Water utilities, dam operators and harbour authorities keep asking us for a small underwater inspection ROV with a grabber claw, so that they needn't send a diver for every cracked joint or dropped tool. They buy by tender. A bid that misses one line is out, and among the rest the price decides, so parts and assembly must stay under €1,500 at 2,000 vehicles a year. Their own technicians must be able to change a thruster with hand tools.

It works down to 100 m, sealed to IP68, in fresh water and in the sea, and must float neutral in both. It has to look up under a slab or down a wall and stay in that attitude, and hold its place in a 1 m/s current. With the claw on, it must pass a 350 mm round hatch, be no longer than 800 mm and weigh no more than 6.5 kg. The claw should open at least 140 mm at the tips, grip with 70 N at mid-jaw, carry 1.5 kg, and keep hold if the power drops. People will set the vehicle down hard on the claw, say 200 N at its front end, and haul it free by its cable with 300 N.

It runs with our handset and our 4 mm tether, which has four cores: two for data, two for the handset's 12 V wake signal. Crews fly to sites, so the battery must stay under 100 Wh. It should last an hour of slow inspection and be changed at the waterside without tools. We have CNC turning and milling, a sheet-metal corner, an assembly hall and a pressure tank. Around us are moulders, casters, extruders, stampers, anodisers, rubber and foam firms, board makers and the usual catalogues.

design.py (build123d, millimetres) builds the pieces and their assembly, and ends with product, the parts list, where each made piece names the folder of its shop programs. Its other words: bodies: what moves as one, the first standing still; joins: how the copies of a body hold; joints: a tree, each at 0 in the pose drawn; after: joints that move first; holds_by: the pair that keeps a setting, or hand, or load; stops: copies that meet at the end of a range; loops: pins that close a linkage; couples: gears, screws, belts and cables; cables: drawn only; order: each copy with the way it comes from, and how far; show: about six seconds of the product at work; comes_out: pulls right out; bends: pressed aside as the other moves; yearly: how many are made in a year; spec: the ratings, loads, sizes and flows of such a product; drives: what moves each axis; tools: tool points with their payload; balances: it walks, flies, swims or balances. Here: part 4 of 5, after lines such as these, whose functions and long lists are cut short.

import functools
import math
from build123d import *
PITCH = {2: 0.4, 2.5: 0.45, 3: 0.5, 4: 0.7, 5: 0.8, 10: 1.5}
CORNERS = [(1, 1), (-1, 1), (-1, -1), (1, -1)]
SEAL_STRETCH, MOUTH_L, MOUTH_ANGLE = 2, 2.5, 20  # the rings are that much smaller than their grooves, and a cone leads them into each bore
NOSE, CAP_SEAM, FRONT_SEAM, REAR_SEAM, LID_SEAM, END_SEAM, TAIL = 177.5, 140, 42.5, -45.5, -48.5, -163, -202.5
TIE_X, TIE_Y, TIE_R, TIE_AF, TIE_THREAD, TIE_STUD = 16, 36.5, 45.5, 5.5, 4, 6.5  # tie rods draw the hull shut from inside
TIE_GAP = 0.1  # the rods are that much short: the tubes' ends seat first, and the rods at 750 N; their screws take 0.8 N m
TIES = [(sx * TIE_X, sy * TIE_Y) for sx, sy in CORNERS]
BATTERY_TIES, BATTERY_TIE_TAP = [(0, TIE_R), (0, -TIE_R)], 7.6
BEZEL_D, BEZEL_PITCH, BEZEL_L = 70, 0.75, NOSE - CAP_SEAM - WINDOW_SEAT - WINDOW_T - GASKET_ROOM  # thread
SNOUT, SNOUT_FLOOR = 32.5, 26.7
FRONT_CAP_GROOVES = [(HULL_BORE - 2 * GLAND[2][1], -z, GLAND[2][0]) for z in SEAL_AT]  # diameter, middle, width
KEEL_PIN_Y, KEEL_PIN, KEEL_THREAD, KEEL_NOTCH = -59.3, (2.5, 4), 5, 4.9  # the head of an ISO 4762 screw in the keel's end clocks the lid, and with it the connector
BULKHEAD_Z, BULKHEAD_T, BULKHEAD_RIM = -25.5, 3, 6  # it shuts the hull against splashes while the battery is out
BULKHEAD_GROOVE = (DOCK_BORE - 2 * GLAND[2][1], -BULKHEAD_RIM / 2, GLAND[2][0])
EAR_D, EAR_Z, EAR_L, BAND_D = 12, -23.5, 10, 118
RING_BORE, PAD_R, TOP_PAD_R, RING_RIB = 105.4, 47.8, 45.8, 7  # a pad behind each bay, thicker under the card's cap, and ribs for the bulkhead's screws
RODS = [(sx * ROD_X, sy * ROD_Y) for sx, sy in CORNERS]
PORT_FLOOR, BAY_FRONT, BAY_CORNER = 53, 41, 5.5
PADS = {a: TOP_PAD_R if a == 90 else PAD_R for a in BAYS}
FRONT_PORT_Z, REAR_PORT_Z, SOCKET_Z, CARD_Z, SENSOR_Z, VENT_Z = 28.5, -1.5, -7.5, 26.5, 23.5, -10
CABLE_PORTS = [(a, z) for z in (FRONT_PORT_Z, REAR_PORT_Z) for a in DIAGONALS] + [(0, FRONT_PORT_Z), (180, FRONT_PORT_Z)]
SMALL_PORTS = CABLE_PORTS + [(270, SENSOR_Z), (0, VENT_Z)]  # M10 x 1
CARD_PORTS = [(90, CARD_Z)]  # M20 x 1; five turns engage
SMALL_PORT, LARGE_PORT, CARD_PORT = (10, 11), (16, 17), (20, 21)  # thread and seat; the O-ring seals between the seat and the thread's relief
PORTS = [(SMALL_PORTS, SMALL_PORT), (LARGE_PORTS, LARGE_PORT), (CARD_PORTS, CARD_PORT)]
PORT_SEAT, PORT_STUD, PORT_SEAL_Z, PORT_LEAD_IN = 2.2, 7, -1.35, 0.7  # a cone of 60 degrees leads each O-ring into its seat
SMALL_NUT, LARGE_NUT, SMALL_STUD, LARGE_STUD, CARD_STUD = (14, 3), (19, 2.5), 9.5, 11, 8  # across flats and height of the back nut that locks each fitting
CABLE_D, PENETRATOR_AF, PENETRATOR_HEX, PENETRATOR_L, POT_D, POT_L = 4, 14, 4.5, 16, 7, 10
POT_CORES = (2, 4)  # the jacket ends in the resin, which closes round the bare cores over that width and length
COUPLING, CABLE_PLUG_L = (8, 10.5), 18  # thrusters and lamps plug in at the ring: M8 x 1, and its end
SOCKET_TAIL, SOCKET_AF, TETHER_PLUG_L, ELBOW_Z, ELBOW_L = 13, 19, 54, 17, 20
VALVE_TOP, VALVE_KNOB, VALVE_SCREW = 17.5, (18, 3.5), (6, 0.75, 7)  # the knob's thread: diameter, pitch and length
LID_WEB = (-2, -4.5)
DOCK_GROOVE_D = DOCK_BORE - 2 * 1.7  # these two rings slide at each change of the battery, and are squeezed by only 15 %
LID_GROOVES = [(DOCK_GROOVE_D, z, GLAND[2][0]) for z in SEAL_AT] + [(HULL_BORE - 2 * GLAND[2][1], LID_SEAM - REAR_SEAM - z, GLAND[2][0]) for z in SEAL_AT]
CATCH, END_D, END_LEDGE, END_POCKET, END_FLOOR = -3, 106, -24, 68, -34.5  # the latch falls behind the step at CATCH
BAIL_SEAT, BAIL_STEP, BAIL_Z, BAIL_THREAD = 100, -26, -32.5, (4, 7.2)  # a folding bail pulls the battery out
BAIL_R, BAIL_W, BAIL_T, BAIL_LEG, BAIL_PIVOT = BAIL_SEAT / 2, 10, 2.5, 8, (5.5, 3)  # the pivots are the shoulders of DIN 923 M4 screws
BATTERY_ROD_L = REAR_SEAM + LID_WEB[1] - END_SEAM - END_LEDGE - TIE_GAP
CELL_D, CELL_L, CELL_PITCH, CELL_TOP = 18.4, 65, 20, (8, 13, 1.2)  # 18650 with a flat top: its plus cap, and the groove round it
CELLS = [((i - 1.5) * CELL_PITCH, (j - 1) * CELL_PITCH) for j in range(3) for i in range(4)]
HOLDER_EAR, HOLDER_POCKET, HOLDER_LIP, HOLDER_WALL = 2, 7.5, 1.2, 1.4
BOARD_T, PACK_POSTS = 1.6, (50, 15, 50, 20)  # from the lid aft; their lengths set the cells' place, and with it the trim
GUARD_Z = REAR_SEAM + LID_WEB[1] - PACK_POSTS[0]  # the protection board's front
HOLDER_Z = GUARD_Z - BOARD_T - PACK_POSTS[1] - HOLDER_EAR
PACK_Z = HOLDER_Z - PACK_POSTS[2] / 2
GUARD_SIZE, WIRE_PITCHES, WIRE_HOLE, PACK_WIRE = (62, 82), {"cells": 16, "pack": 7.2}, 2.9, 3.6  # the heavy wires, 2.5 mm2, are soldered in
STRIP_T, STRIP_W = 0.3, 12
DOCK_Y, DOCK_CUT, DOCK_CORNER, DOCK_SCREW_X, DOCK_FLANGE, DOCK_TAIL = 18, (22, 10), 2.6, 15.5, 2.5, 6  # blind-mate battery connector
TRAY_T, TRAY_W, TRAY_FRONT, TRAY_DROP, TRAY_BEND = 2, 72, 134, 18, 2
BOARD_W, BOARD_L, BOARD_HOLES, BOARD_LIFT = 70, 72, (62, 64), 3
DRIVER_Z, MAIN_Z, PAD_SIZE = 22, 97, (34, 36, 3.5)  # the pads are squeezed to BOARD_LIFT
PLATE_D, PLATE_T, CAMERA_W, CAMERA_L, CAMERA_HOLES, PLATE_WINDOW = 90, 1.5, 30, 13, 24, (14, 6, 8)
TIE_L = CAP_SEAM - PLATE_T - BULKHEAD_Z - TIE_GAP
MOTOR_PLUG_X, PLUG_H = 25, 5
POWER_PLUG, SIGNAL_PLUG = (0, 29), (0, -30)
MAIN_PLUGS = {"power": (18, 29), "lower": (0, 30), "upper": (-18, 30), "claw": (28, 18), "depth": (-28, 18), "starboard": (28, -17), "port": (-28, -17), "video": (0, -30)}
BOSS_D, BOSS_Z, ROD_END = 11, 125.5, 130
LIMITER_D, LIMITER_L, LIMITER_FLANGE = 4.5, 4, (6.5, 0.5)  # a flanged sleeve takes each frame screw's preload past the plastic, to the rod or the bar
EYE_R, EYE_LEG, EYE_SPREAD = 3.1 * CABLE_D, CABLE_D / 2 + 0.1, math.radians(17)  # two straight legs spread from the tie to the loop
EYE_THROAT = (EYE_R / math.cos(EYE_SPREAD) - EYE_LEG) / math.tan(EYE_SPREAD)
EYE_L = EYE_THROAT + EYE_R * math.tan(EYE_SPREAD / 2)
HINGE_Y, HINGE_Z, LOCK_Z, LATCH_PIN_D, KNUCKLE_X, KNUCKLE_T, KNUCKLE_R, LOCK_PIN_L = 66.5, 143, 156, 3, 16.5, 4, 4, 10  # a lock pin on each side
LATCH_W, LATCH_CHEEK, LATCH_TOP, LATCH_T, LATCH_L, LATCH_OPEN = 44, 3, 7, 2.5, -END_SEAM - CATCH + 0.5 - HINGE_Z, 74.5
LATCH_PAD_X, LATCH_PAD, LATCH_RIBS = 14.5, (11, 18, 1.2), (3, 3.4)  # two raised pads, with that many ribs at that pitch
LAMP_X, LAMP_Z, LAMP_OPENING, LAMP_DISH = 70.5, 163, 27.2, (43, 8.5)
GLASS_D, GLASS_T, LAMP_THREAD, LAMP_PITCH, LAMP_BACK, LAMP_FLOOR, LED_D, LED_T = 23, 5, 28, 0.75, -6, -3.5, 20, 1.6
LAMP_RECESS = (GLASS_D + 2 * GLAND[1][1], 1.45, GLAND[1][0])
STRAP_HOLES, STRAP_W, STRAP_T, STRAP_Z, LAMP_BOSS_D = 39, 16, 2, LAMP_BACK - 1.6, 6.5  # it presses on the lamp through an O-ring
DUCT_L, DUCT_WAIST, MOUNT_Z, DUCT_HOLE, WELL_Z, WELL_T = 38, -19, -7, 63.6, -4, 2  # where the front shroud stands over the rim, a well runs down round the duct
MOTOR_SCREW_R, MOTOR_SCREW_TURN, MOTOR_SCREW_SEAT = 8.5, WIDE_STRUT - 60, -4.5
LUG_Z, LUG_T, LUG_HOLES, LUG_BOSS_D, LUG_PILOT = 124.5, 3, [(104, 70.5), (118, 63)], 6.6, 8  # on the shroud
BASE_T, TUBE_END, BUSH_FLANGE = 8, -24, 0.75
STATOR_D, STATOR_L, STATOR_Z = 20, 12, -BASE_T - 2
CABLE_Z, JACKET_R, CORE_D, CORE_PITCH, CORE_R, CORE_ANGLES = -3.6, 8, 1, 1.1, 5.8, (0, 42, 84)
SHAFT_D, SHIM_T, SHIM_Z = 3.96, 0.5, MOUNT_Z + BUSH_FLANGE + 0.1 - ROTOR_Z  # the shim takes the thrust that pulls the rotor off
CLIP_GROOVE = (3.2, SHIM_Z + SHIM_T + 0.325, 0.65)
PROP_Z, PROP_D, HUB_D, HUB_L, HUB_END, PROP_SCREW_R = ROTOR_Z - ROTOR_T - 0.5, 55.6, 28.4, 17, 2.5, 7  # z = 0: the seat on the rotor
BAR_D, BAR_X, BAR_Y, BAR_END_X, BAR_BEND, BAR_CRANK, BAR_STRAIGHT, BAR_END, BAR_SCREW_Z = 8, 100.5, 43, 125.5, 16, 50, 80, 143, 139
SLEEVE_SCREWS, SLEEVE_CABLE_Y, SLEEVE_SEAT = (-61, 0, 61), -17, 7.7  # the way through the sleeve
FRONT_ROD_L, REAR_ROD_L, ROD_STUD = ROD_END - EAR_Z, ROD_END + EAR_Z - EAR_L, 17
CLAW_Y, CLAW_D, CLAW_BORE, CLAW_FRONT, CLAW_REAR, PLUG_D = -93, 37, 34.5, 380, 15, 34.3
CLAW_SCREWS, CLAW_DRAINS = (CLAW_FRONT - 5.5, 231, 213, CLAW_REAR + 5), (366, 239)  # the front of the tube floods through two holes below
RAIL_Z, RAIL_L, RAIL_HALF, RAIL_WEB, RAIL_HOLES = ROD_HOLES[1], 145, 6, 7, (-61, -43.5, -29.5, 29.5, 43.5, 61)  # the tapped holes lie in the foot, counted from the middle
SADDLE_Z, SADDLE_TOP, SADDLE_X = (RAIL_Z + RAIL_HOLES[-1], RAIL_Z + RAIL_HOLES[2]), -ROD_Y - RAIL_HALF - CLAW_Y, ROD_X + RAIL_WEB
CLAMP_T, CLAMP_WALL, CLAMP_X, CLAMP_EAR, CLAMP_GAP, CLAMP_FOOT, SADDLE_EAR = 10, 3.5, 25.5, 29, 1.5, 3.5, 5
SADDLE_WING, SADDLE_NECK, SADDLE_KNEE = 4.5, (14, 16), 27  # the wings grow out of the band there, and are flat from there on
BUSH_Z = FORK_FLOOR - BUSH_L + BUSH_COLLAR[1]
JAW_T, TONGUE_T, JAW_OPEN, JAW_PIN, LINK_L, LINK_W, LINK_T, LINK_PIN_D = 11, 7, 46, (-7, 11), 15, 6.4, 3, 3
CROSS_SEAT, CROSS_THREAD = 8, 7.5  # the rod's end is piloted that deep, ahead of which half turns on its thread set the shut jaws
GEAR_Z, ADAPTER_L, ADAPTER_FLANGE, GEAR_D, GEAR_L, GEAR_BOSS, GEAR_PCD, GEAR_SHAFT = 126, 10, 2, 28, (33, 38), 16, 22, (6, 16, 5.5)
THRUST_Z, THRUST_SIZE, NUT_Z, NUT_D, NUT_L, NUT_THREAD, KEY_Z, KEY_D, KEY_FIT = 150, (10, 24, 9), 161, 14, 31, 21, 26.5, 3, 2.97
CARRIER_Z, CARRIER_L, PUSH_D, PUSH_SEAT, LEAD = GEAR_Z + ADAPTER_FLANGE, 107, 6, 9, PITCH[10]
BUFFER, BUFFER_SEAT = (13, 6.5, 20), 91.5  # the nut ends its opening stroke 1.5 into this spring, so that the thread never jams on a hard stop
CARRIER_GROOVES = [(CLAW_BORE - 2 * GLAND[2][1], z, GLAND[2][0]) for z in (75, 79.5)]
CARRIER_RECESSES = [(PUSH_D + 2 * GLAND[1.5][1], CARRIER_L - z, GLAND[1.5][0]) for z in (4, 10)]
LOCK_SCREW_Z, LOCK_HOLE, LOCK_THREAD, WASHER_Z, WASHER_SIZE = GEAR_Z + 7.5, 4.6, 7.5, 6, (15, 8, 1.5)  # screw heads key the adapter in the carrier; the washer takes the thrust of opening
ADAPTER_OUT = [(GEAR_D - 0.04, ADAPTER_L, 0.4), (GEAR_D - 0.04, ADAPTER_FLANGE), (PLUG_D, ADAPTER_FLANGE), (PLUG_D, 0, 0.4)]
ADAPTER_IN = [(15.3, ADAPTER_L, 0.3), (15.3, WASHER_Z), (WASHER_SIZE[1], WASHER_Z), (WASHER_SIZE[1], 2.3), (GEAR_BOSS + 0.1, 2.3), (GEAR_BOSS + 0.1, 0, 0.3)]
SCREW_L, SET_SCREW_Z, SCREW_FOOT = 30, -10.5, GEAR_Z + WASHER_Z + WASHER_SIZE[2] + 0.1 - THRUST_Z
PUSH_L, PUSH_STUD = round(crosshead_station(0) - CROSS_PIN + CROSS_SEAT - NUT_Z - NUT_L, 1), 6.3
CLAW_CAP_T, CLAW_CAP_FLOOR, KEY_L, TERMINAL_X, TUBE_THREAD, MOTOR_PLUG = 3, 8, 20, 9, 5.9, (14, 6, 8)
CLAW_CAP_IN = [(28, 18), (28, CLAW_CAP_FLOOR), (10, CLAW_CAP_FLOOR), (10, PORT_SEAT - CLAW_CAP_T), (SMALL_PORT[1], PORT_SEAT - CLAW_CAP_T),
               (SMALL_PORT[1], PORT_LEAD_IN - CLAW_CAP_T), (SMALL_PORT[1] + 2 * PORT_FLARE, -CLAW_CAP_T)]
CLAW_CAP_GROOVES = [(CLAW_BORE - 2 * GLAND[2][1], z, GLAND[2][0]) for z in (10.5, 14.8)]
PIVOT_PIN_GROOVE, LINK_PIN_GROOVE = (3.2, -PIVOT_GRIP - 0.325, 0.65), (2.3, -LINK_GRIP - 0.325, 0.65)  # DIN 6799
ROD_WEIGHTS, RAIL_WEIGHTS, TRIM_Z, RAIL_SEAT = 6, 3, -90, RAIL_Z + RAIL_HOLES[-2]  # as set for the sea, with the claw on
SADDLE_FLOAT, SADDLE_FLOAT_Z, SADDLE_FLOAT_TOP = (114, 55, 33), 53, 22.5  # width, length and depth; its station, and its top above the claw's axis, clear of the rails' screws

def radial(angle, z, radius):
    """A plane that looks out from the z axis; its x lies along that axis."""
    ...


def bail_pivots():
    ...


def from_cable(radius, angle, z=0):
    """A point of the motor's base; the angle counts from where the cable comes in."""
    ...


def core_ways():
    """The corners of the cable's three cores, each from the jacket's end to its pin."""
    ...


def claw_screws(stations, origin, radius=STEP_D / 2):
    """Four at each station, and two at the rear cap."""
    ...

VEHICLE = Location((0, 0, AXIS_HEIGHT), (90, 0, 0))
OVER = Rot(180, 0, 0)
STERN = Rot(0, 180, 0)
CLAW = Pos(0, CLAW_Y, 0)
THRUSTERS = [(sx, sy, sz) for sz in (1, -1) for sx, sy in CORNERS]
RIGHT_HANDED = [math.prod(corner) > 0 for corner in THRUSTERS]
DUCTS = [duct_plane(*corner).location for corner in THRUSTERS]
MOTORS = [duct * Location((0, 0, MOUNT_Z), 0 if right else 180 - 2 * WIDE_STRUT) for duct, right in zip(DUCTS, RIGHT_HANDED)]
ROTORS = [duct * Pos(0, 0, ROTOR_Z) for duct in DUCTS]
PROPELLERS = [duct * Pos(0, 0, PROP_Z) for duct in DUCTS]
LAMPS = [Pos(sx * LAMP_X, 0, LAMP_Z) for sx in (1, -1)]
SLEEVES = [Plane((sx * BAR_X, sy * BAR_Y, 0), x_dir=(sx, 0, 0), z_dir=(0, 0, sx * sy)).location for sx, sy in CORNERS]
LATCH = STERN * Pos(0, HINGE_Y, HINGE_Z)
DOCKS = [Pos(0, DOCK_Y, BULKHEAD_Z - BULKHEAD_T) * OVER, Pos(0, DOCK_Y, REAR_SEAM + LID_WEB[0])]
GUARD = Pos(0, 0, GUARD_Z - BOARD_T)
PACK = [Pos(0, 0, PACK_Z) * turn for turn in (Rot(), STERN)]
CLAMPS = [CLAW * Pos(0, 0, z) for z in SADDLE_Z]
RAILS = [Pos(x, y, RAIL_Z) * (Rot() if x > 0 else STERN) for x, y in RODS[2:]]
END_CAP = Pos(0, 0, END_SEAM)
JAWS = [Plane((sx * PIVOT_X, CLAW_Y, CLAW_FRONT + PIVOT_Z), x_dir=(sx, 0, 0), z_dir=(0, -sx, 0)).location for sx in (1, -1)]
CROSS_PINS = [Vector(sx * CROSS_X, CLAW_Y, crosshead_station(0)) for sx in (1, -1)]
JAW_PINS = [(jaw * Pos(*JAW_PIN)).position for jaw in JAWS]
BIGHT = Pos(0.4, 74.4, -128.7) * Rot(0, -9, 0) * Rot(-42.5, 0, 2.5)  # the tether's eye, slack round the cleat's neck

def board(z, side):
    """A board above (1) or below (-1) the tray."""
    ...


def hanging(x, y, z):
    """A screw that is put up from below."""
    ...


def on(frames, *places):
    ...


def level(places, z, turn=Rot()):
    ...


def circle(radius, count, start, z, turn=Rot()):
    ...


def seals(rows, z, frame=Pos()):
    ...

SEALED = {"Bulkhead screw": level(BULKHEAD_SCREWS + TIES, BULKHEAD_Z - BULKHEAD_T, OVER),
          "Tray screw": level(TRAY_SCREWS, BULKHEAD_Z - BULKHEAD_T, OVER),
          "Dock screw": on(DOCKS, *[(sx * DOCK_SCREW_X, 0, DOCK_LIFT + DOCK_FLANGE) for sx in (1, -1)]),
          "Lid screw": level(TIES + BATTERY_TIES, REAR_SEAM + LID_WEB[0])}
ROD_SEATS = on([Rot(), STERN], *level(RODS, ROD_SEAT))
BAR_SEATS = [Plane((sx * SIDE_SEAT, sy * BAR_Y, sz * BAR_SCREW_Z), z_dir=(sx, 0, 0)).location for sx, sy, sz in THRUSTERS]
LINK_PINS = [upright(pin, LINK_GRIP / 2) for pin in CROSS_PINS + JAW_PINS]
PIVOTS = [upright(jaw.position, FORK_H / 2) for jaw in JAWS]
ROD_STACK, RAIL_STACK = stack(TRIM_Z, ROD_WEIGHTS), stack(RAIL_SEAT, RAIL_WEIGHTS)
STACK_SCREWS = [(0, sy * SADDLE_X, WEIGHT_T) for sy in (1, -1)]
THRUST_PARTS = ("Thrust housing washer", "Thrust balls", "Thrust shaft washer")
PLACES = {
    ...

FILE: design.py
    **dict.fromkeys(("Card reader", "Reader tape"), [radial(*CARD_PORTS[0], TOP_PAD_R).location]),
    "Tether tie": [BIGHT * Pos(0, 0, EYE_L)],
    # Battery
    "Battery lid": [Pos(0, 0, REAR_SEAM)],
    "Dock seal": seals(LID_GROOVES[:2], REAR_SEAM),
    "Dock plug": DOCKS[1:],
    "Battery tube": [Pos(0, 0, LID_SEAM)],
    "Keel pin": [Pos(0, KEEL_PIN_Y, LID_SEAM)],
    "Battery cap": [END_CAP],
    "Bail": on([END_CAP], (0, 0, BAIL_Z)),
    "Bail washer": on([END_CAP], *[plane.offset(BAIL_T).location for plane in bail_pivots()]),
    "Bail screw": on([END_CAP], *[plane.location for plane in bail_pivots()]),
    "Battery rod": level(BATTERY_TIES, REAR_SEAM + LID_WEB[1] - TIE_GAP, OVER),
    "Lid post": level(TIES, GUARD_Z),
    "Protection board": [GUARD],
    "Short post": level(TIES, HOLDER_Z + HOLDER_EAR),
    "Long post": level(TIES, HOLDER_Z - PACK_POSTS[2]),
    "Foot post": level(TIES, HOLDER_Z - PACK_POSTS[2] - HOLDER_EAR - PACK_POSTS[3]),
    "Cell holder": on(PACK, (0, 0, PACK_POSTS[2] / 2)),
    "Cell": [Pos(x, y, PACK_Z) * (Rot() if (y != 0) == (x < 0) else OVER) * Pos(0, 0, -CELL_L / 2) for x, y in CELLS],
    "Square strip": [end * Pos(sx * CELL_PITCH, sy * CELL_PITCH / 2, CELL_L / 2) for end, sy in zip(PACK, (1, -1)) for sx in (1, -1)],
    "Long strip": on(PACK[1:], (0, CELL_PITCH, CELL_L / 2)),
    "End strip": on(PACK[:1], *[(sx * CELL_PITCH, -CELL_PITCH, CELL_L / 2) for sx in (1, -1)]),
    "Thermistor": [Pos(CELLS[4][0] - CELL_D / 2 - 1, 0, PACK_Z)],
    # Thrusters
    "Right duct": [duct for duct, right in zip(DUCTS, RIGHT_HANDED) if right],
    "Left duct": [duct for duct, right in zip(DUCTS, RIGHT_HANDED) if not right],
    "Motor base": MOTORS,
    "Stator": on(MOTORS, (0, 0, STATOR_Z)),
    "Motor potting": MOTORS,
    "Rotor bush": on(MOTORS, Pos(), Pos(0, 0, TUBE_END) * OVER),
    "Rotor hub": ROTORS,
    "Rotor shaft": ROTORS,
    "Magnet ring": on(ROTORS, (0, 0, -3)),
    "Shaft shim": on(ROTORS, (0, 0, SHIM_Z)),
    "Shaft clip": on(ROTORS, (0, 0, CLIP_GROOVE[1] - 0.3)),
    "Right propeller": [hub for hub, right in zip(PROPELLERS, RIGHT_HANDED) if right],
    "Left propeller": [hub for hub, right in zip(PROPELLERS, RIGHT_HANDED) if not right],
    "Propeller screw": on(PROPELLERS, *circle(PROP_SCREW_R, 2, 0, -HUB_END, OVER)),
    "Motor screw": on(MOTORS, *circle(MOTOR_SCREW_R, 3, MOTOR_SCREW_TURN, MOTOR_SCREW_SEAT - MOUNT_Z)),
    "Lug screw": [Plane((sx * x, sy * y, sz * (LUG_Z - LUG_T)), z_dir=(0, 0, -sz)).location for sx, sy, sz in THRUSTERS for x, y in LUG_HOLES],
    # Lamps
    "Lamp body": LAMPS,
    "LED": on(LAMPS, (0, 0, LAMP_FLOOR)),
    "Reflector": on(LAMPS, (0, 0, LAMP_FLOOR + LED_T)),
    "Lamp seal": on(LAMPS, (0, 0, LAMP_RECESS[1])),
    "Lamp glass": LAMPS,
    "Lamp bezel": LAMPS,
    "Lamp cushion": on(LAMPS, (0, 0, (LAMP_BACK + STRAP_Z) / 2)),
    "Lamp strap": on(LAMPS, (0, 0, STRAP_Z - STRAP_T)),
    "Strap screw": on(LAMPS, *circle(STRAP_HOLES / 2, 2, 0, STRAP_Z - STRAP_T, OVER)),
    # Frame
    "Front shroud": [Pos()],
    "Rear shroud": [STERN],
    "Front rod": level(RODS, EAR_Z),
    "Rear rod": level(RODS, -ROD_END),
    "Limiter": ROD_SEATS + BAR_SEATS,
    "Rod screw": on(ROD_SEATS, (0, 0, LIMITER_FLANGE[1])),
    "Side bar": SLEEVES,
    "Bar screw": on(BAR_SEATS, (0, 0, LIMITER_FLANGE[1])),
    "Outer sleeve": SLEEVES,
    "Inner sleeve": on(SLEEVES, STERN),
    "Float": SLEEVES + on(SLEEVES, STERN),
    "Nose float": [Location((0, 0, CAP_SEAM), turn) for turn in (0, 180)],
    "Sleeve screw": on(SLEEVES, *[radial(180, z, SLEEVE_SEAT).location for z in SLEEVE_SCREWS]),
    "Latch": [LATCH],
    "Latch pin": [LATCH * Plane((-LATCH_W / 2 - 0.5, 0, 0), z_dir=(1, 0, 0)).location],
    "Lock pin": [LATCH * Plane((sx * (LATCH_W / 2 + 0.2), 0, LOCK_Z - HINGE_Z), z_dir=(sx, 0, 0)).location for sx in (-1, 1)],
    # Claw
    "Claw rail": RAILS,
    "Rail screw": on(RAILS, hanging(0, -RAIL_HALF, 0)),
    "Claw saddle": CLAMPS,
    "Saddle screw": on(CLAMPS, *[hanging(sx * SADDLE_X, SADDLE_TOP - SADDLE_WING, 0) for sx in (1, -1)]),
    "Claw clamp": CLAMPS,
    "Clamp screw": on(CLAMPS, *[hanging(sx * CLAMP_X, -CLAMP_GAP / 2 - CLAMP_FOOT, 0) for sx in (1, -1)]),
    "Claw tube": [CLAW * Pos(0, 0, CLAW_FRONT)],
    "Tube screw": on([CLAW], *[plane.location for plane in claw_screws(CLAW_SCREWS, 0, CLAW_D / 2)]),
    "Claw head": [CLAW * Pos(0, 0, CLAW_FRONT)],
    "Rod bush": [CLAW * Pos(0, 0, CLAW_FRONT + BUSH_Z) * OVER],
    "Claw float": [CLAW * Pos(0, 0, CARRIER_Z + CARRIER_L + 0.5)],
    "Carrier": [CLAW * Pos(0, 0, CARRIER_Z)],
    "Claw seal": seals(CARRIER_GROOVES, CARRIER_Z, CLAW) + seals(CLAW_CAP_GROOVES, CLAW_REAR, CLAW),
    "Rod seal": seals(CARRIER_RECESSES, CARRIER_Z, CLAW),
    "Claw cap": [CLAW * Pos(0, 0, CLAW_REAR)],
    "Motor plug": [CLAW * Pos(0, 0, CLAW_REAR + CLAW_CAP_FLOOR)],
    "Gear motor": [CLAW * Pos(0, 0, GEAR_Z)],
    "Gear motor shaft": [CLAW * Pos(0, 0, GEAR_Z)],
    "Motor adapter": [CLAW * Pos(0, 0, GEAR_Z)],
    "Adapter screw": on([CLAW], *circle(GEAR_PCD / 2, 4, 45, GEAR_Z + ADAPTER_L)),
    "Lock screw": on([CLAW], *[plane.location for plane in claw_screws([LOCK_SCREW_Z], 0, ADAPTER_OUT[0][0] / 2)]),
    "Thrust washer": [CLAW * Pos(0, 0, GEAR_Z + WASHER_Z)],
    "Lead screw": [CLAW * Pos(0, 0, THRUST_Z)],
    "Set screw": [CLAW * radial(0, THRUST_Z + SET_SCREW_Z, GEAR_SHAFT[2] - GEAR_SHAFT[0] / 2 + 5).location],
    **dict.fromkeys(THRUST_PARTS, [CLAW * Pos(0, 0, THRUST_Z + THRUST_SIZE[2]) * OVER]),
    "Drive nut": [CLAW * Pos(0, 0, NUT_Z)],
    "Buffer": [CLAW * Pos(0, 0, CARRIER_Z + BUFFER_SEAT - BUFFER[2])],
    "Key pin": [CLAW * radial(0, NUT_Z + KEY_Z, -KEY_L / 2).location],
    "Push rod": [CLAW * Pos(0, 0, NUT_Z + NUT_L)],
    "Crosshead": [CLAW * Pos(0, 0, NUT_Z + NUT_L + PUSH_L - CROSS_SEAT)],
    "Link": [Plane(a - (0, LINK_T / 2, 0), x_dir=b - a, z_dir=(0, 1, 0)).location for a, b in zip(CROSS_PINS, JAW_PINS)],
    "Link pin": LINK_PINS,
    "Link clip": on(LINK_PINS, (0, 0, LINK_PIN_GROOVE[1] - 0.3)),
    "Jaw": JAWS,
    "Pivot pin": PIVOTS,
    "Pivot clip": on(PIVOTS, (0, 0, PIVOT_PIN_GROOVE[1] - 0.3)),
    # Trim
    "Trim weight": ROD_STACK + RAIL_STACK,
    "Trim clamp": [Pos(x, y, TRIM_Z) * (Rot() if x > 0 else STERN) for x, y in RODS[2:]],
    "Trim screw": on(ROD_STACK[-1:], *STACK_SCREWS),
    "Weight screw": on(RAIL_STACK[-1:], *STACK_SCREWS),
    "Saddle float": [CLAW * Pos(0, 0, SADDLE_FLOAT_Z)],
}
AT = {name: [VEHICLE * place for place in places] for name, places in PLACES.items()}


# ================================================================ Pieces
ALLOY, EXTRUDED, SHEET, STAINLESS, BLEND, NYLON = "aluminium 6061-T6", "aluminium 6063-T6", "aluminium 5052-H32", "stainless steel 316", "PC-ABS", "PA6-GF30"
BLACK, YELLOW, CAN = "#1b1c20 anodised", "#f0d21e plastic", "steel DC01"
FOAM = "#26272b foam"  # rigid, closed-cell, 0.2 g/cm3, good for 190 m of water
THRUSTER_MOTOR = "frameless brushless outrunner motor 20 x 12, potted, 24 V 220 rpm/V 2 A"
CLAW_MOTOR = "planetary gear motor 28 mm, 24 V, 110 rpm, 0.8 N m"
VALVE = "pressure relief valve M10 x 1, opens at 0.2 bar, shut to 30 bar from outside, with captive screw-down vent knob"
THRUST_BEARING = "thrust ball bearing 51100, 10 x 24 x 9"


def numbers(vector):
    return [round(value, 4) for value in Vector(vector)]


def thread(male, d, pitch, plane, start, end):
    return {"male": male, "d": d, "pitch": pitch, "from": numbers(plane.origin + plane.z_dir * start), "to": numbers(plane.origin + plane.z_dir * end)}


def made(folder, material, finish=BLACK, **more):
    return {"folder": folder, "material": material, "finish": finish, **more}


def unit(name, grams, finish="black plastic", material="PA6", **more):
    return {"bought": name, "grams": grams, "finish": finish, "material": material, **more}


def screw(name, finish="stainless steel"):
    return {"bought": name, "finish": finish, "material": STAINLESS}


def o_ring(size):
    return {"bought": f"ORING {size}", "finish": "black rubber", "material": "rubber NBR"}


def back_nut(d, across, height, grams):
    return unit(f"thin panel nut M{d}x1, hexagon {across}, {height} thick, aluminium", grams, "aluminium", "aluminium", threads=[thread(False, d, 1, Plane.XY, 0, height)])


def post(length, stud, grams):
    name = f"aluminium hexagon pillar M3 x {length}, " + (f"stud {stud} long" if stud else "tapped at both ends")
    far = thread(True, 3, PITCH[3], Plane.XY, length, length + stud) if stud else thread(False, 3, PITCH[3], Plane.XY, length, length - 8)
    return unit(name, grams, "aluminium", "aluminium", threads=[thread(False, 3, PITCH[3], Plane.XY, 0, 8), far])


PIECES = {
    "Middle ring": made("middle_ring", EXTRUDED, threads=[thread(False, d, 1, radial(a, z, PORT_FLOOR), -PORT_SEAT, PADS[a] - PORT_FLOOR) for ports, (d, _) in PORTS for a, z in ports]),
    "Front tube": made("front_tube", ALLOY),
    "Front cap": made("front_cap", ALLOY, threads=[thread(False, BEZEL_D, BEZEL_PITCH, Plane.XY, SNOUT, SNOUT_FLOOR), *[thread(False, TIE_THREAD, PITCH[TIE_THREAD], Plane((x, y, 0)), 0, TIE_STUD) for x, y in TIES]]),
    "Hull seal": o_ring(f"{FRONT_CAP_GROOVES[0][0] - SEAL_STRETCH:.0f}x2"),
    "Mask": made("mask", SHEET, "#7d7f86 anodised"),
    "Window seal": o_ring("62x1.5"),
    "Window": unit("toughened glass window 62 x 6", 45, "clear", "glass"),
    "Window gasket": unit("flat gasket 56 x 62 x 0.5", 0.4, "black rubber", "rubber NBR"),
    "Window ring": made("window_ring", ALLOY, threads=[thread(True, BEZEL_D, BEZEL_PITCH, Plane.XY, 0, BEZEL_L)]),
    "Camera plate": made("camera_plate", SHEET, "aluminium"),
    "Camera": unit("camera module 1/2.3 inch 12 MP with F1.8 152 degree lens, 3.3 V 0.5 W", 22, threads=[thread(False, 2, PITCH[2], Plane((sx * CAMERA_HOLES / 2, sy * CAMERA_HOLES / 2, 0)), 0, 5) for sx, sy in CORNERS]),
    "Camera screw": screw("ISO4762 M2x5"),
    "Tie rod": made("tie_rod", ALLOY, "aluminium", threads=[thread(True, TIE_THREAD, PITCH[TIE_THREAD], Plane.XY.offset(TIE_L), 1.1, TIE_STUD)]),
    "Bulkhead": made("bulkhead", ALLOY),
    "Bulkhead seal": o_ring(f"{BULKHEAD_GROOVE[0] - SEAL_STRETCH:.0f}x2"),
    "Vent patch": unit("self-adhesive vent patch 19 x 0.3, membrane on a polyester backing, IP67", 0.1, "white plastic", "PET"),
    "Sealing washer": unit("bonded seal M3, 3.1 x 7 x 1, stainless with a nitrile lip", 0.2, "stainless steel", STAINLESS),
    "Bulkhead screw": screw("ISO4762 M3x10"),
    "Tray": made("tray", SHEET, "aluminium"),
    "Tray screw": screw("ISO4762 M3x12"),
    "Tray nut": screw("ISO10511 M3"),
    "Driver board": made("driver_board", "FR4", "green"),

    "Thermal pad": unit("self-adhesive thermal pad 34 x 36 x 3.5, 3 W/mK", 11, "grey rubber", "silicone"),
    "Main board": made("main_board", "FR4", "green"),
    "Video module": unit("4K video encoder module with two-wire Ethernet modem, 5 V 4 W", 48, "green plastic", "FR4"),
    "Board spacer": unit("aluminium round spacer M3 x 3, plain, outside 6", 0.16, "aluminium", "aluminium"),
    "Board screw": screw("ISO4762 M3x16"),
    "Board nut": screw("ISO10511 M3"),
    "Dock socket": unit("blind-mate battery connector, socket, IP67 unmated, 2 x 30 A + 4 signal contacts", 9),
    "Dock gasket": unit("panel gasket for the battery connector, 40 x 15 x 1", 0.4, "black rubber", "rubber NBR"),
    "Dock screw": screw("ISO4762 M3x8"),
    "Cable socket": unit("underwater bulkhead socket M10 x 1, 3 contacts 4 A, M8 coupling, with tails", 4, BLACK, "aluminium",
                         threads=[thread(True, SMALL_PORT[0], 1, Plane.XY, -PORT_SEAT, -SMALL_STUD), thread(True, COUPLING[0], 1, Plane.XY, PENETRATOR_HEX, COUPLING[1])]),
    "Cable plug": unit("underwater cable plug M8, 3 contacts 4 A, moulded on its cable", 1.5, threads=[thread(False, COUPLING[0], 1, Plane.XY, PENETRATOR_HEX, COUPLING[1])]),
    "Penetrator": made("penetrator", ALLOY, threads=[thread(True, SMALL_PORT[0], 1, Plane.XY, -PORT_SEAT, -PORT_STUD)]),
    "Potting": unit("epoxy potting resin", 0.3, "black plastic", "epoxy resin"),
    "Small port seal": o_ring("8.5x1.5"),
    "Large port seal": o_ring("14.5x1.5"),
    "Card seal": o_ring("18.5x1.5"),
    "Depth sensor": unit("depth and temperature sensor 30 bar, I2C 3.3 V, M10 x 1 bulkhead", 7, BLACK, "aluminium", threads=[thread(True, SMALL_PORT[0], 1, Plane.XY, -PORT_SEAT, -SMALL_STUD)]),
    "Relief valve": unit(VALVE, 6, BLACK, "aluminium", threads=[thread(True, SMALL_PORT[0], 1, Plane.XY, -PORT_SEAT, -SMALL_STUD), thread(False, *VALVE_SCREW[:2], Plane.XY.offset(VALVE_TOP), 0, -VALVE_SCREW[2] - 1.5)]),
    "Valve knob": unit(VALVE, 2.8, BLACK, "aluminium", threads=[thread(True, *VALVE_SCREW[:2], Plane.XY, 0, -VALVE_SCREW[2])]),
    "Wet socket": unit("underwater bulkhead socket M16 x 1, 4 contacts 3 A, M12 coupling", 14, BLACK, "aluminium", threads=[thread(True, LARGE_PORT[0], 1, Plane.XY, -PORT_SEAT, -LARGE_STUD), thread(True, 12, 1, Plane.XY, 4, 11)]),
    "Small back nut": back_nut(SMALL_PORT[0], *SMALL_NUT, 0.75),
    "Large back nut": back_nut(LARGE_PORT[0], *LARGE_NUT, 0.75),
    "Tether plug": unit("underwater cable plug M12, straight, 4 contacts 3 A", 16, threads=[thread(False, 12, 1, Plane.XY, 4, 11)]),
    "Claw plug": unit("underwater cable plug M12, angled, 4 contacts 3 A", 10, threads=[thread(False, 12, 1, Plane.XY, 4, 11)]),
    "Card cap": made("card_cap", ALLOY, threads=[thread(True, CARD_PORT[0], 1, Plane.XY, -PORT_SEAT, -CARD_STUD)]),
    "Card reader": unit("microSD card socket on an extension lead, 3.3 V, with its card", 4),
    "Reader tape": unit("double-sided acrylic foam tape, die-cut 24 x 24 x 0.5", 0.1, "grey foam", "foam"),
    "Tether tie": unit("eye grip of the 4 mm aramid tether, moulded on its polyurethane jacket, holds 500 N", 0.3, "black rubber", "TPU"),
    "Battery lid": made("battery_lid", ALLOY),
    "Dock seal": o_ring(f"{DOCK_GROOVE_D - SEAL_STRETCH:.0f}x2"),
    "Dock plug": unit("blind-mate battery connector, plug, IP67 unmated, 2 x 30 A + 4 signal contacts", 9),
    "Battery tube": made("battery_tube", EXTRUDED),
    "Keel pin": screw("ISO4762 M2.5x4"),
    "Battery cap": made("battery_cap", ALLOY, threads=[thread(False, TIE_THREAD, PITCH[TIE_THREAD], Plane((x, y, END_LEDGE)), 0, -BATTERY_TIE_TAP) for x, y in BATTERY_TIES]),
    "Battery rod": made("battery_rod", ALLOY, "aluminium", threads=[thread(True, TIE_THREAD, PITCH[TIE_THREAD], Plane.XY.offset(BATTERY_ROD_L), 1.1, TIE_STUD)]),
    "Bail": made("bail", STAINLESS, "stainless steel"),
    "Bail washer": screw("DIN137 M6"),
    "Bail screw": unit("shoulder screw DIN 923 M4 x 3", 2.1, "stainless steel", STAINLESS, threads=[thread(True, 4, PITCH[4], Plane.XY, 0, -6)]),
    "Lid screw": screw("ISO4762 M3x10"),
    "Lid post": post(PACK_POSTS[0], 0, 3.3),
    "Protection board": made("protection_board", "FR4", "green"),
    "Short post": post(PACK_POSTS[1], 6, 1),
    "Long post": post(PACK_POSTS[2], 6, 3.5),
    "Foot post": post(PACK_POSTS[3], 6, 1.4),
    "Cell holder": made("cell_holder", "PC-ABS V0", "black plastic"),
    "Cell": unit("lithium-ion cell 18650, flat top, for welded packs, 3.7 V 2.2 Ah 20 A", 44, "blue plastic", CAN),
    "Square strip": unit("nickel busbar 0.3 x 12 for 2 x 2 cells at 20 pitch", 2.6, "nickel", "nickel"),
    "Long strip": unit("nickel busbar 0.3 x 12 for 4 cells at 20 pitch", 2.3, "nickel", "nickel"),
    "End strip": unit("nickel busbar 0.3 x 12 for 2 cells at 20 pitch", 1, "nickel", "nickel"),
    "Thermistor": unit("NTC thermistor 10k, film type with leads", 0.3),
    "Right duct": made("right_duct", NYLON, "black plastic"),
    "Left duct": made("left_duct", NYLON, "black plastic"),
    "Motor base": made("motor_base", ALLOY),
    "Stator": unit(THRUSTER_MOTOR, 27, "black plastic", "steel"),
    "Motor potting": unit("epoxy potting resin", 1.3, "black plastic", "epoxy resin"),
    "Rotor bush": unit("flanged plain bush 4 x 5.5 x 4, flange 9.5, plastic", 0.12, "grey plastic", "acetal (POM)"),
    "Rotor hub": made("rotor_hub", ALLOY),
    "Rotor shaft": made("rotor_shaft", STAINLESS, "stainless steel"),
    "Magnet ring": unit(THRUSTER_MOTOR, 17, "black paint", "steel"),
    "Shaft shim": unit("shim washer DIN 988 4 x 8 x 0.5", 0.15, "stainless steel", STAINLESS),
    "Shaft clip": screw("DIN6799 3.2"),
    "Right propeller": made("right_propeller", NYLON, "black plastic"),
    "Left propeller": made("left_propeller", NYLON, "black plastic"),
    "Propeller screw": screw("ISO7045 M2.5x6", "blackened steel"),
    "Motor screw": screw("ISO4762 M2.5x8", "blackened steel"),
    "Lug screw": screw("TAPPING 2.9x9.5", "blackened steel"),
    "Lamp body": made("lamp_body", ALLOY, threads=[thread(True, LAMP_THREAD, LAMP_PITCH, Plane.XY, 3.1, LAMP_BACK)]),
    "LED": unit("white LED 12 V 1.4 A 2000 lm 5500 K on a 20 mm aluminium board, with PTC thermistor 470 ohm 65 C", 1.6, "#f2d98a plastic", "aluminium"),
    "Reflector": unit("white LED reflector 20 mm", 0.4, "white plastic", "PC"),
    "Lamp seal": o_ring("23x1"),
    "Lamp glass": unit("toughened glass window 23 x 5", 5.2, "clear", "glass"),
    "Lamp bezel": made("lamp_bezel", ALLOY, threads=[thread(False, LAMP_THREAD, LAMP_PITCH, Plane.XY, -3, 2)]),
    "Lamp cushion": o_ring("10x2"),
    "Lamp strap": made("lamp_strap", SHEET),
    "Strap screw": screw("TAPPING 2.9x9.5"),
    "Front shroud": made("front_shroud", BLEND, YELLOW),
    "Rear shroud": made("rear_shroud", BLEND, YELLOW),
    "Front rod": made("front_rod", ALLOY, threads=[thread(False, 4, PITCH[4], Plane.XY, 0, 8.5)]),
    "Rear rod": made("rear_rod", ALLOY, threads=[thread(True, 4, PITCH[4], Plane.XY.offset(REAR_ROD_L), EAR_L - 2, ROD_STUD)]),
    "Limiter": unit("flanged compression limiter for M3, 3.2 x 4.5 x 4, flange 6.5 x 0.5", 0.35, "stainless steel", STAINLESS),
    "Rod screw": screw("ISO7045 M3x10", "blackened steel"),
    "Side bar": made("side_bar", ALLOY),
    "Bar screw": screw("ISO7380 M3x10", "blackened steel"),
    "Outer sleeve": made("outer_sleeve", BLEND, YELLOW),
    "Inner sleeve": made("inner_sleeve", BLEND, YELLOW),
    "Float": made("float", "foam", FOAM),
    "Nose float": made("nose_float", "foam", FOAM),
    "Sleeve screw": screw("TAPPING 2.2x16", "blackened steel"),
    "Latch": made("latch", NYLON, "black plastic"),
    "Latch pin": unit("hinge pin 3 x 45 with a knurled end", 2.5, "stainless steel", STAINLESS),
    "Lock pin": unit("detent pin 3 x 10 with knob", 3, "blackened steel", STAINLESS),
    "Claw rail": made("claw_rail", EXTRUDED),
    "Rail screw": screw("ISO4762 M3x8"),
    "Claw saddle": made("claw_saddle", ALLOY),
    "Saddle screw": screw("ISO4762 M3x10", "blackened steel"),
    "Claw clamp": made("claw_clamp", ALLOY),
    "Clamp screw": screw("ISO4762 M3x10", "blackened steel"),
    "Claw tube": made("claw_tube", ALLOY),
    "Tube screw": screw("ISO7380 M3x6"),
    "Claw head": made("claw_head", ALLOY),
    "Rod bush": unit("flanged plain bush 10 x 12 x 15, flange 18, plastic", 0.95, "grey plastic", "acetal (POM)"),
    "Claw float": made("claw_float", "foam", FOAM),
    "Carrier": made("carrier", "acetal (POM)", "black plastic"),
    "Claw seal": o_ring("31x2"),
    "Rod seal": o_ring("6x1.5"),
    "Claw cap": made("claw_cap", ALLOY, threads=[thread(False, SMALL_PORT[0], 1, Plane.XY, PORT_SEAT - CLAW_CAP_T, CLAW_CAP_IN[2][1])]),
    "Motor plug": unit("two-pole keyed socket and plug, 3 A", 0.6, "white plastic"),
    "Gear motor": unit(CLAW_MOTOR, 171, "steel", "steel", threads=[thread(False, 3, PITCH[3], Plane(hole), 0, -5) for hole in circle(GEAR_PCD / 2, 4, 45, 0)]),
    "Gear motor shaft": unit(CLAW_MOTOR, 5.3, "steel", "steel"),
    "Motor adapter": made("motor_adapter", ALLOY, "aluminium", threads=[thread(False, 2.5, PITCH[2.5], plane, 0, (ADAPTER_IN[0][0] - GEAR_D) / 2) for plane in claw_screws([LOCK_SCREW_Z], GEAR_Z, GEAR_D / 2)]),
    "Adapter screw": screw("ISO4762 M3x14"),
    "Lock screw": screw("ISO4762 M2.5x4"),
    "Thrust washer": unit("plain thrust washer 8 x 15 x 1.5, plastic", 0.3, "grey plastic", "acetal (POM)"),
    "Lead screw": made("lead_screw", STAINLESS, "stainless steel", threads=[thread(True, 10, LEAD, Plane.XY, THRUST_SIZE[2] + 1, SCREW_L)]),
    "Set screw": screw("ISO4026 M4x5"),
    "Thrust housing washer": unit(THRUST_BEARING, 7.4, "ground steel", "bearing steel 100Cr6"),
    "Thrust balls": unit(THRUST_BEARING, 5, "bright steel", "bearing steel 100Cr6 balls in a pressed steel cage"),
    "Thrust shaft washer": unit(THRUST_BEARING, 7.6, "ground steel", "bearing steel 100Cr6"),
    "Drive nut": made("drive_nut", "phosphor bronze", "bronze", threads=[thread(False, 10, LEAD, Plane.XY, 0, NUT_THREAD)]),
    "Buffer": unit("polyurethane spring 13 x 6.5 x 20, 90 Shore A", 2.4, "red rubber", "TPU"),
    "Key pin": screw("ISO2338 3x20"),
    "Push rod": made("push_rod", ALLOY, "#4a4b4f anodised", threads=[thread(True, 5, PITCH[5], Plane.XY.offset(PUSH_L), 1.3, PUSH_STUD)]),
    "Crosshead": made("crosshead", ALLOY, "#c4c6ca anodised", threads=[thread(False, 5, PITCH[5], Plane.XY.offset(CROSS_SEAT), 0, CROSS_THREAD)]),
    "Link": made("link", ALLOY, "#c4c6ca anodised"),
    "Link pin": made("link_pin", f"{STAINLESS}, hard-drawn", "stainless steel"),  # proof stress at least 650 MPa
    "Link clip": screw("DIN6799 2.3"),
    "Jaw": made("jaw", ALLOY, "#33353b anodised"),
    "Pivot pin": made("pivot_pin", STAINLESS, "stainless steel"),
    "Pivot clip": screw("DIN6799 3.2"),
    "Trim weight": made("trim_weight", STAINLESS, "blackened steel"),
    "Trim clamp": made("trim_clamp", EXTRUDED),
    "Trim screw": screw("ISO4762 M3x25", "blackened steel"),
    "Weight screw": screw("ISO4762 M3x12", "blackened steel"),
    "Saddle float": made("saddle_float", "foam", FOAM),
}


# ================================================================ Order of assembly
def spot(point):
    return numbers((VEHICLE * Pos(Vector(point))).position)


def heading(way):
    return numbers(Vector(way).normalized().rotate(Axis.X, 90))


def copies(name, *which):
    return [f"{name}-{k}" for k in which or range(1, len(AT[name]) + 1)]


def along(name, k, way):
    """A direction of that copy's own frame."""
    return numbers((AT[name][k - 1] * Pos(*way)).position - AT[name][k - 1].position)


def put(name, *which, way=(0, 0, 1), travel=30, **how):
    """Each copy comes in from that side of its own frame."""
    return [{"put": [f"{name}-{k}"], "from": along(name, k, way), "travel": travel, **how} for k in which or range(1, len(AT[name]) + 1)]


def start(*names):
    return [{"put": list(names)}]


def group(label, steps, way, travel):
    return [{"group": label, "steps": steps}, {"put": ["@" + label], "from": way, "travel": travel}]


def pour(name, k):
    return [{"put": copies(name, k), "in_place": "poured"}]


def share(k, count):
    """The numbers of the k-th set of that many copies."""
    return range(count * (k - 1) + 1, count * k + 1)


def handed(name, k):
    right = RIGHT_HANDED[k - 1]
    return f"{'Right' if right else 'Left'} {name}", RIGHT_HANDED[:k].count(right)


BACK, OUT, IN = (0, 0, -1), (1, 0, 0), (-1, 0, 0)
AHEAD, ASTERN, BELOW = heading((0, 0, 1)), heading((0, 0, -1)), heading((0, -1, 0))


def plugged(name, k, seal, j, *parts):
    """The O-ring goes into the plug's relief, and the two go in together."""
    return group(f"{name.lower()} {k}", start(f"{name}-{k}", *parts) + put(seal, j, way=BACK, travel=15), along(name, k, (0, 0, 1)), 30)


def sealed(name, *which):
    """Screws, each with its sealing washer."""
    before = sum(len(seats) for seats in list(SEALED.values())[:list(SEALED).index(name)])
    return put("Sealing washer", *[before + k for k in which], travel=10) + put(name, *which)


def dock(name, k):
    return put("Vent patch", k) + put("Dock gasket", k) + put(name) + sealed("Dock screw", *share(k, 2))


def thruster(k):
    """The cable is threaded through the duct and soldered in the open base, which is potted before the motor goes in; unscrewed, the motor comes out on its cable, and the rotor off its clip."""
    inward = along("Motor base", k, BACK)
    rotor = start(f"Rotor hub-{k}") + put("Rotor shaft", k) + put("Magnet ring", k)
    motor = start(f"Motor base-{k}") + put("Stator", k, way=BACK) + pour("Motor potting", k) + put("Rotor bush", *share(k, 2))
    motor += group(f"rotor {k}", rotor, inward, 40) + put("Shaft shim", k, travel=10) + put("Shaft clip", k, way=IN, travel=20)
    steps = start(*copies(*handed("duct", k))) + group(f"motor {k}", motor, inward, 50) + put("Motor screw", *share(k, 3))
    steps += put(*handed("propeller", k), way=BACK) + put("Propeller screw", *share(k, 2))
    return group(f"thruster {k}", steps, inward, 80) + put("Lug screw", *share(k, 2))


def lamp(k):
    steps = start(f"Lamp body-{k}") + put("LED", k) + pour("Potting", k) + put("Reflector", k) + put("Lamp seal", k) + put("Lamp glass", k) + put("Lamp bezel", k)
    return group(f"lamp {k}", steps, ASTERN, 30) + put("Lamp cushion", k, way=BACK, travel=15) + put("Lamp strap", k, way=BACK, travel=15) + put("Strap screw", *share(k, 2))


def front_cap():
    """The camera's lead is plugged in through the tube's mouth, before the cap goes home."""
    camera = start("Camera plate-1") + put("Camera") + put("Camera screw")
    steps = start("Front cap-1") + put("Hull seal", 1, 2, way=BACK) + put("Mask") + put("Window seal") + put("Window") + put("Window gasket") + put("Window ring") + put("Nose float")
    return steps + group("camera", camera, ASTERN, 50) + put("Tie rod", way=BACK)


def electronics():
    """The thrusters' leads are plugged in while the driver boards still stand behind the ring, the others from the front."""
    steps = start("Bulkhead-1") + put("Bulkhead seal") + dock("Dock socket", 1) + put("Tray") + sealed("Tray screw", 1, 2) + put("Tray nut", travel=8) + put("Thermal pad") + put("Board spacer")
    return steps + put("Driver board") + put("Main board") + put("Video module") + put("Board screw") + put("Board nut")


def hull():
    count = len(CABLE_PORTS)
    steps = start("Middle ring-1") + put("Hull seal", 3, 4) + [step for k in range(1, count + 1) for step in plugged("Cable socket", k, "Small port seal", k)]
    steps += plugged("Depth sensor", 1, "Small port seal", count + 1) + plugged("Relief valve", 1, "Small port seal", count + 2, "Valve knob-1") + [step for k in (1, 2) for step in plugged("Wet socket", k, "Large port seal", k)]
    steps += put("Small back nut", travel=8) + put("Large back nut", travel=10)
    steps += [{"group": "reader", "steps": start("Card reader-1") + put("Reader tape")}, {"put": ["@reader"], "path": [along("Card reader", 1, (0, 0, -15)), along("Card reader", 1, (50, 0, 0))]}] + plugged("Card cap", 1, "Card seal", 1)
    steps += group("electronics", electronics(), ASTERN, 200) + sealed("Bulkhead screw", 1, 2, 3, 4)
    return steps + put("Front tube", travel=120) + group("front cap", front_cap(), AHEAD, 200) + sealed("Bulkhead screw", 5, 6, 7, 8)


def side_bar(k):
    """A sleeve is closed on its bar at the bench, without cables."""
    steps = start(f"Side bar-{k}") + put("Float", k, k + len(SLEEVES), way=OUT, travel=15) + put("Outer sleeve", k, way=OUT) + put("Inner sleeve", k, way=OUT) + put("Sleeve screw", *share(k, 3))
    return group(f"side {k}", steps, ASTERN, 330)


def limited(name, *which):
    """Frame screws, each through its limiter."""
    return put("Limiter", *[k + len(ROD_SEATS) * (name == "Bar screw") for k in which], travel=12) + put(name, *which)


def frame():
    """Once both shrouds are on, each motor's cable is pressed through the slit of its sleeve's tab and plugged in; it is pulled out there to change a thruster."""
    front = start("Front shroud-1") + lamp(1) + lamp(2) + [step for k in (1, 2, 3, 4) for step in thruster(k)]
    rear = start("Rear shroud-1") + [step for k in (5, 6, 7, 8) for step in thruster(k)]
    steps = put("Rear rod", way=BACK) + put("Front rod") + group("front", front, AHEAD, 80) + limited("Rod screw", 1, 2, 3, 4)
    steps += [step for k in (1, 2, 3, 4) for step in side_bar(k)] + limited("Bar screw", 1, 2, 3, 4)
    return steps + group("rear", rear, ASTERN, 80) + limited("Rod screw", 5, 6, 7, 8) + limited("Bar screw", 5, 6, 7, 8) + put("Cable plug", travel=12)


def battery():
    """The pack is still switched off when its wires are drawn out through the lid and soldered to the plug, which goes in last."""
    pack = start("Cell holder-1") + put("Long post", way=BACK) + put("Short post") + [{"put": copies("Cell"), "from": ASTERN, "travel": 70}] + put("Cell holder", 2) + put("Foot post", way=BACK)
    pack += put("Square strip") + put("Long strip") + put("End strip") + put("Thermistor", way=IN) + put("Protection board") + put("Lid post")
    housing = start("Battery cap-1") + put("Bail", way=(0, -1, 0), travel=70) + put("Bail washer") + put("Bail screw") + put("Hull seal", 7, 8) + put("Battery rod", way=BACK) + put("Battery tube", travel=150) + put("Keel pin")
    steps = start("Battery lid-1") + put("Dock seal") + put("Hull seal", 5, 6, way=BACK) + group("pack", pack, ASTERN, 30) + sealed("Lid screw", 1, 2, 3, 4)
    return steps + group("battery housing", housing, ASTERN, 170) + sealed("Lid screw", 5, 6) + dock("Dock plug", 2)


def claw():
    gear = start("Gear motor-1", "Gear motor shaft-1") + put("Motor adapter") + put("Adapter screw") + put("Thrust washer") + put("Lead screw") + put("Set screw")
    gear += [{"put": [f"{name}-1" for name in THRUST_PARTS], "from": AHEAD, "travel": 40}]
    steps = start("Carrier-1") + put("Rod seal") + put("Claw seal", 1, 2, travel=50) + put("Buffer", way=BACK, travel=110) + group("rod", start("Drive nut-1") + put("Push rod"), ASTERN, 280) + put("Key pin", travel=40)
    steps += group("gear", gear, ASTERN, 70) + put("Lock screw") + put("Claw tube", travel=360) + put("Tube screw", *range(5, 13)) + put("Claw float", travel=170)
    cap = start("Claw cap-1") + put("Claw seal", 3, 4) + plugged("Penetrator", 1, "Small port seal", len(SMALL_PORTS) + 1) + pour("Potting", 3) + put("Motor plug")
    steps += group("cap", cap, ASTERN, 30) + put("Tube screw", 13, 14) + group("head", start("Claw head-1") + put("Rod bush"), AHEAD, 40) + put("Tube screw", *share(1, 4))
    steps += put("Crosshead", travel=45)
    for k in (1, 2):
        jaw = start(f"Jaw-{k}") + [{"put": [f"Link-{k}"], "from": along("Jaw", k, IN), "travel": 15}] + put("Link pin", k + 2) + put("Link clip", k + 2, way=IN, travel=8)
        steps += group(f"jaw {k}", jaw, along("Jaw", k, OUT), 30)
    return steps + put("Pivot pin") + put("Pivot clip", way=IN, travel=8) + put("Link pin", 1, 2) + put("Link clip", 1, 2, way=IN, travel=6) + put("Saddle float", way=(0, 1, 0), travel=40)


def trim():
    """The rails' weights also slide in from the side while the claw is on."""
    steps = put("Trim clamp", way=OUT, travel=12) + put("Trim weight", *range(1, ROD_WEIGHTS + 1)) + put("Trim screw")
    return steps + put("Trim weight", *range(ROD_WEIGHTS + 1, ROD_WEIGHTS + RAIL_WEIGHTS + 1)) + put("Weight screw")


ORDER = hull() + frame() + group("battery", battery(), ASTERN, 190) + put("Latch", way=(0, 1, 0)) + put("Latch pin", travel=46)
ORDER += put("Claw plug") + put("Tether plug") + [{"put": ["Tether tie-1"], "in_place": "tied"}] + put("Lock pin", travel=12)
ORDER += [{"put": [rail], "path": [along("Claw rail", k, (6, 0, 0)), along("Claw rail", k, (0, -40, 0))]} for k, rail in enumerate(copies("Claw rail"), 1)] + put("Rail screw")
ORDER += put("Claw saddle", way=(0, -1, 0)) + put("Saddle screw") + trim() + group("claw", claw(), BELOW, 50) + put("Claw clamp", way=(0, -1, 0)) + put("Clamp screw")


# ================================================================ Cables
def cable(d, finish, *corners, body="frame"):
    """Straight runs between the corners, which are bent to three diameters, or to a fourth number."""
    points = [Vector(tuple(corner)[:3]) for corner in corners]
    ways = [(b - a).normalized() for a, b in zip(points, points[1:])]
    through = [(points[0], ways[0])]
    for corner, point, into, onward in zip(corners[1:], points[1:], ways, ways[1:]):
        radius = (*corner, 3.1 * d)[3]
        half = math.radians(into.get_angle(onward)) / 2
        if half > 0.01:
            crown = point + (onward - into).normalized() * radius * (1 / math.cos(half) - 1)
            through += [(point - into * radius * math.tan(half), into), (crown, into + onward), (point + onward * radius * math.tan(half), onward)]
    through.append((points[-1], ways[-1]))
    through = [b for a, b in zip([None] + through, through) if not a or (b[0] - a[0]).length > 0.5]
    return {"d": d, "finish": finish, "through": [[body, spot(point), heading(way)] for point, way in through]}


def local(frame, *point):
    return (frame * Pos(*point)).position


def plug(frame, place, rise):
    """The last two corners of a lead that goes down into a board's connector."""
    return local(frame, *place, rise), local(frame, *place, BOARD_T + PLUG_H)


def diagonal(radius):
    return [radius * math.sqrt(0.5)] * 2


def motor_cables(sx, sy, sz):
    """From its plug at the ring through the sleeve's tab and the wide strut into the resin in the motor's base; and the socket's tail, with a loop of slack, to the driver."""
    z = FRONT_PORT_Z if sz > 0 else REAR_PORT_Z
    bend, end = (local(MOTORS[0], *from_cable(r, 0, CABLE_Z)) for r in (40, JACKET_R))
    far = [(84, 23.5, 20 if sz > 0 else 12), (BAR_X, BAR_Y + SLEEVE_CABLE_Y, 32), (BAR_X, BAR_Y + SLEEVE_CABLE_Y, 86), (60, 48, 96), bend, end]
    loop = [(34.5, 26, 80), (15.5, 26, 80)] if sz > 0 else [(9.5, 31.5, 47), (9, 13.5, 47)]
    tail = [(*diagonal(SOCKET_END), z), (*diagonal(SOCKET_END - 9.5), z), *loop, (MOTOR_PLUG_X, PLUG_TOP + 8.5, z), (MOTOR_PLUG_X, PLUG_TOP, z)]
    return [cable(CABLE_D, RUBBER, *[(sx * x, sy * y, z) for x, y in (diagonal(PLUG_END), diagonal(89.5))], *[(sx * x, sy * y, sz * s) for x, y, s in far]),
            cable(2.5, RED, *[(sx * x, sy * y, s) for x, y, s in tail])]


def lamp_cables(sx, socket):
    """From its plug at the ring into the lamp's resin, its cores on to the LED, and the socket's tail to the main board."""
    back = LAMP_Z + LAMP_FLOOR
    jacket = back - 0.5 - POT_CORES[1]
    return [cable(CABLE_D, RUBBER, (sx * PLUG_END, 0, FRONT_PORT_Z), (sx * 84, 0, FRONT_PORT_Z), (sx * 84, 0, 60), (sx * LAMP_X, 0, 100, 60), (sx * LAMP_X, 0, jacket)),
            cable(POT_CORES[0], RED, (sx * LAMP_X, 0, jacket), (sx * LAMP_X, 0, back)),
            cable(2, RED, (sx * SOCKET_END, 0, FRONT_PORT_Z), (sx * 37, 0, FRONT_PORT_Z), (sx * 37, 0, 45), (sx * 44, -8, 62), (sx * 44, -20, 100), *plug(MAIN, MAIN_PLUGS[socket], 16))]


def pigtail(sx, colour):
    """One of the claw motor's wires; it is coiled, and reaches out of the tube to be plugged into the cap."""
    start = CLAW_REAR + CLAW_CAP_FLOOR + MOTOR_PLUG[2]
    coil = [Vector(sx * 16, 0, start + 4 + 2.5 * k).rotate(Axis.Z, 90 * k) for k in range(1, 4)]
    corners = [(sx * 2, 0, start), (sx * 2, 0, start + 4), *coil, (sx * TERMINAL_X, 0, MOTOR_END - 6), (sx * TERMINAL_X, 0, MOTOR_END)]
    return cable(1, colour, *[local(CLAW, *corner) for corner in corners])


def lanyard(sx, side):
    """A rubber cord ties each lock pin to the latch."""
    neck, hook = sx * (LATCH_W / 2 + 2.7), sx * LATCH_PAD_X
    cord = cable(1.5, RUBBER, (neck, HINGE_Y, -LOCK_Z - 2.5), (neck, HINGE_Y, -182), (hook, HINGE_Y + 3, -182), (hook, HINGE_Y + 3, -HINGE_Z - LATCH_L - LATCH_T), body="latch")
    cord["through"][0][0] = f"{side} lock pin"
    return cord


def tether():
    """Its eye is locked on the cleat by the latch; drawn up under the horns, it is unbuttoned with the latch lifted 50 degrees. 222 of it lie between tie and plug, and a pull from straight astern takes up 219: the plug bears none."""
    top, step = PORT_FLOOR + TETHER_PLUG_L, (math.pi / 2 + EYE_SPREAD) / 4
    half = [(EYE_LEG, EYE_THROAT)] + [(EYE_R * math.sin(k * step) / math.cos(step), -EYE_R * math.cos(k * step) / math.cos(step)) for k in (3, 1)]
    eye = [local(BIGHT, way * x, 0, z) for way in (-1, 1) for x, z in half[::-way]]
    slack = [(0, top + 10, SOCKET_Z), (9.5, 120.5, 0), (25.5, 132.5, 30.5), (45, 162, 44.5), (38.5, 146.5, 13), (-7, 116.5, -79), local(BIGHT, -EYE_LEG, 0, 58)]
    return cable(CABLE_D, "#e8d52a rubber", (0, top - 2, SOCKET_Z), *slack, *eye, local(BIGHT, EYE_LEG, 0, 55), (24, 140.5, -95, 25), (29.5, 119, -182, 200), (0, 66, -360))


RUBBER, RED, WIRE = "black rubber", "red plastic", "grey plastic"
UPPER, LOWER, MAIN, VIDEO = board(DRIVER_Z, 1), board(DRIVER_Z, -1), board(MAIN_Z, -1), board(MAIN_Z, 1)
DOCK_FACE, INNER_END = BULKHEAD_Z - BULKHEAD_T + DOCK_TAIL, PORT_FLOOR - SOCKET_TAIL
SOCKET_END, PLUG_END, PLUG_TOP = PORT_FLOOR - SMALL_STUD, PORT_FLOOR + CABLE_PLUG_L, TRAY_T / 2 + BOARD_LIFT + BOARD_T + PLUG_H
CLAW_JACKET, SIDES = CLAW_REAR - CLAW_CAP_T - PENETRATOR_L + POT_L - POT_CORES[1], ("port", "starboard")
STRIP_Z = [PACK_Z + way * (CELL_L / 2 + HOLDER_LIP + STRIP_T + 0.5) for way in (1, -1)]
PACK_FACE, MOTOR_END = REAR_SEAM + LID_WEB[0] - DOCK_TAIL, GEAR_Z - sum(GEAR_L) - 4
POLES = ((-1, RED), (1, RUBBER))
PACK_X = WIRE_PITCHES["pack"] / 2
PACK_LOOP = [(PACK_X, DOCK_Y, PACK_FACE), (PACK_X, DOCK_Y, -65.2), (38, -10, -63.5), (PACK_X, -28, -62), (PACK_X, DOCK_Y, -63.2), (PACK_X, DOCK_Y, GUARD_Z)]  # 95 of slack, for the plug to come out of the lid
CABLES = [lead for corner in THRUSTERS for lead in motor_cables(*corner)] + lamp_cables(1, "port") + lamp_cables(-1, "starboard") + [
    *[cable(CORE_D, RED, *[local(motor, *corner) for corner in corners]) for motor in MOTORS for corners in core_ways()],
    tether(),
    *[lanyard(sx, name) for sx, name in zip((1, -1), SIDES)],
    # The claw
    cable(CABLE_D, RUBBER, (0, -PORT_FLOOR - ELBOW_Z, SOCKET_Z + 1 - ELBOW_L), (0, -PORT_FLOOR - ELBOW_Z, -44), (0, CLAW_Y - 4, -44), (0, CLAW_Y, -8), (0, CLAW_Y, CLAW_JACKET)),
    cable(POT_CORES[0], RED, (0, CLAW_Y, CLAW_JACKET), (0, CLAW_Y, CLAW_REAR + CLAW_CAP_FLOOR)),
    pigtail(1, RED),
    pigtail(-1, RUBBER),
    cable(2, RED, (0, -INNER_END, SOCKET_Z), (0, -30, SOCKET_Z), (-4, -21, 20), (-4, -21, 62), *plug(MAIN, MAIN_PLUGS["claw"], 14)),
    # Supply: two wires of 1.5 mm2 to each driver board; the main board's lead has two more cores for the battery's reports
    *[cable(2.7, colour, (x, DOCK_Y + 2.5, DOCK_FACE), *plug(UPPER, (x, POWER_PLUG[1]), DOCK_Y - 1.5)) for x, colour in ((2.5, RED), (-2.5, RUBBER))],
    cable(2.7, RED, (7, DOCK_Y + 3, DOCK_FACE), (7, DOCK_Y + 3, -9), (41, 16, -9), (41, -20.5, -9), *plug(LOWER, (-2.5, POWER_PLUG[1]), 16.5)),
    cable(2.7, RUBBER, (7, DOCK_Y - 0.5, DOCK_FACE), (7, DOCK_Y - 0.5, -13.5), (41, 16, -13.5), (41, -24, -13.5), *plug(LOWER, (2.5, POWER_PLUG[1]), 20.5)),
    cable(2.5, RED, (-7, DOCK_Y - 0.5, DOCK_FACE), (-7, DOCK_Y - 0.5, -13.5), (-41, 16, -13.5), (-41, -14, -13.5), (-38, -16, 50), *plug(MAIN, MAIN_PLUGS["power"], 15)),
    # On and off: two cores from the dock's socket plug into the tail of the tether's socket
    cable(1.5, WIRE, (-8, DOCK_Y + 3.5, DOCK_FACE), (-8, DOCK_Y + 3.5, -12), (-3, 22, 45), (-3, 33, 45), (-3, 33, SOCKET_Z), (-3, INNER_END, SOCKET_Z)),
    # Signals
    cable(2, WIRE, *plug(LOWER, SIGNAL_PLUG, 14)[::-1], *plug(MAIN, MAIN_PLUGS["lower"], 14)),
    cable(2, WIRE, *plug(UPPER, SIGNAL_PLUG, 14)[::-1], (40, 18, 56), (40, -19, 60), *plug(MAIN, MAIN_PLUGS["upper"], 15)),
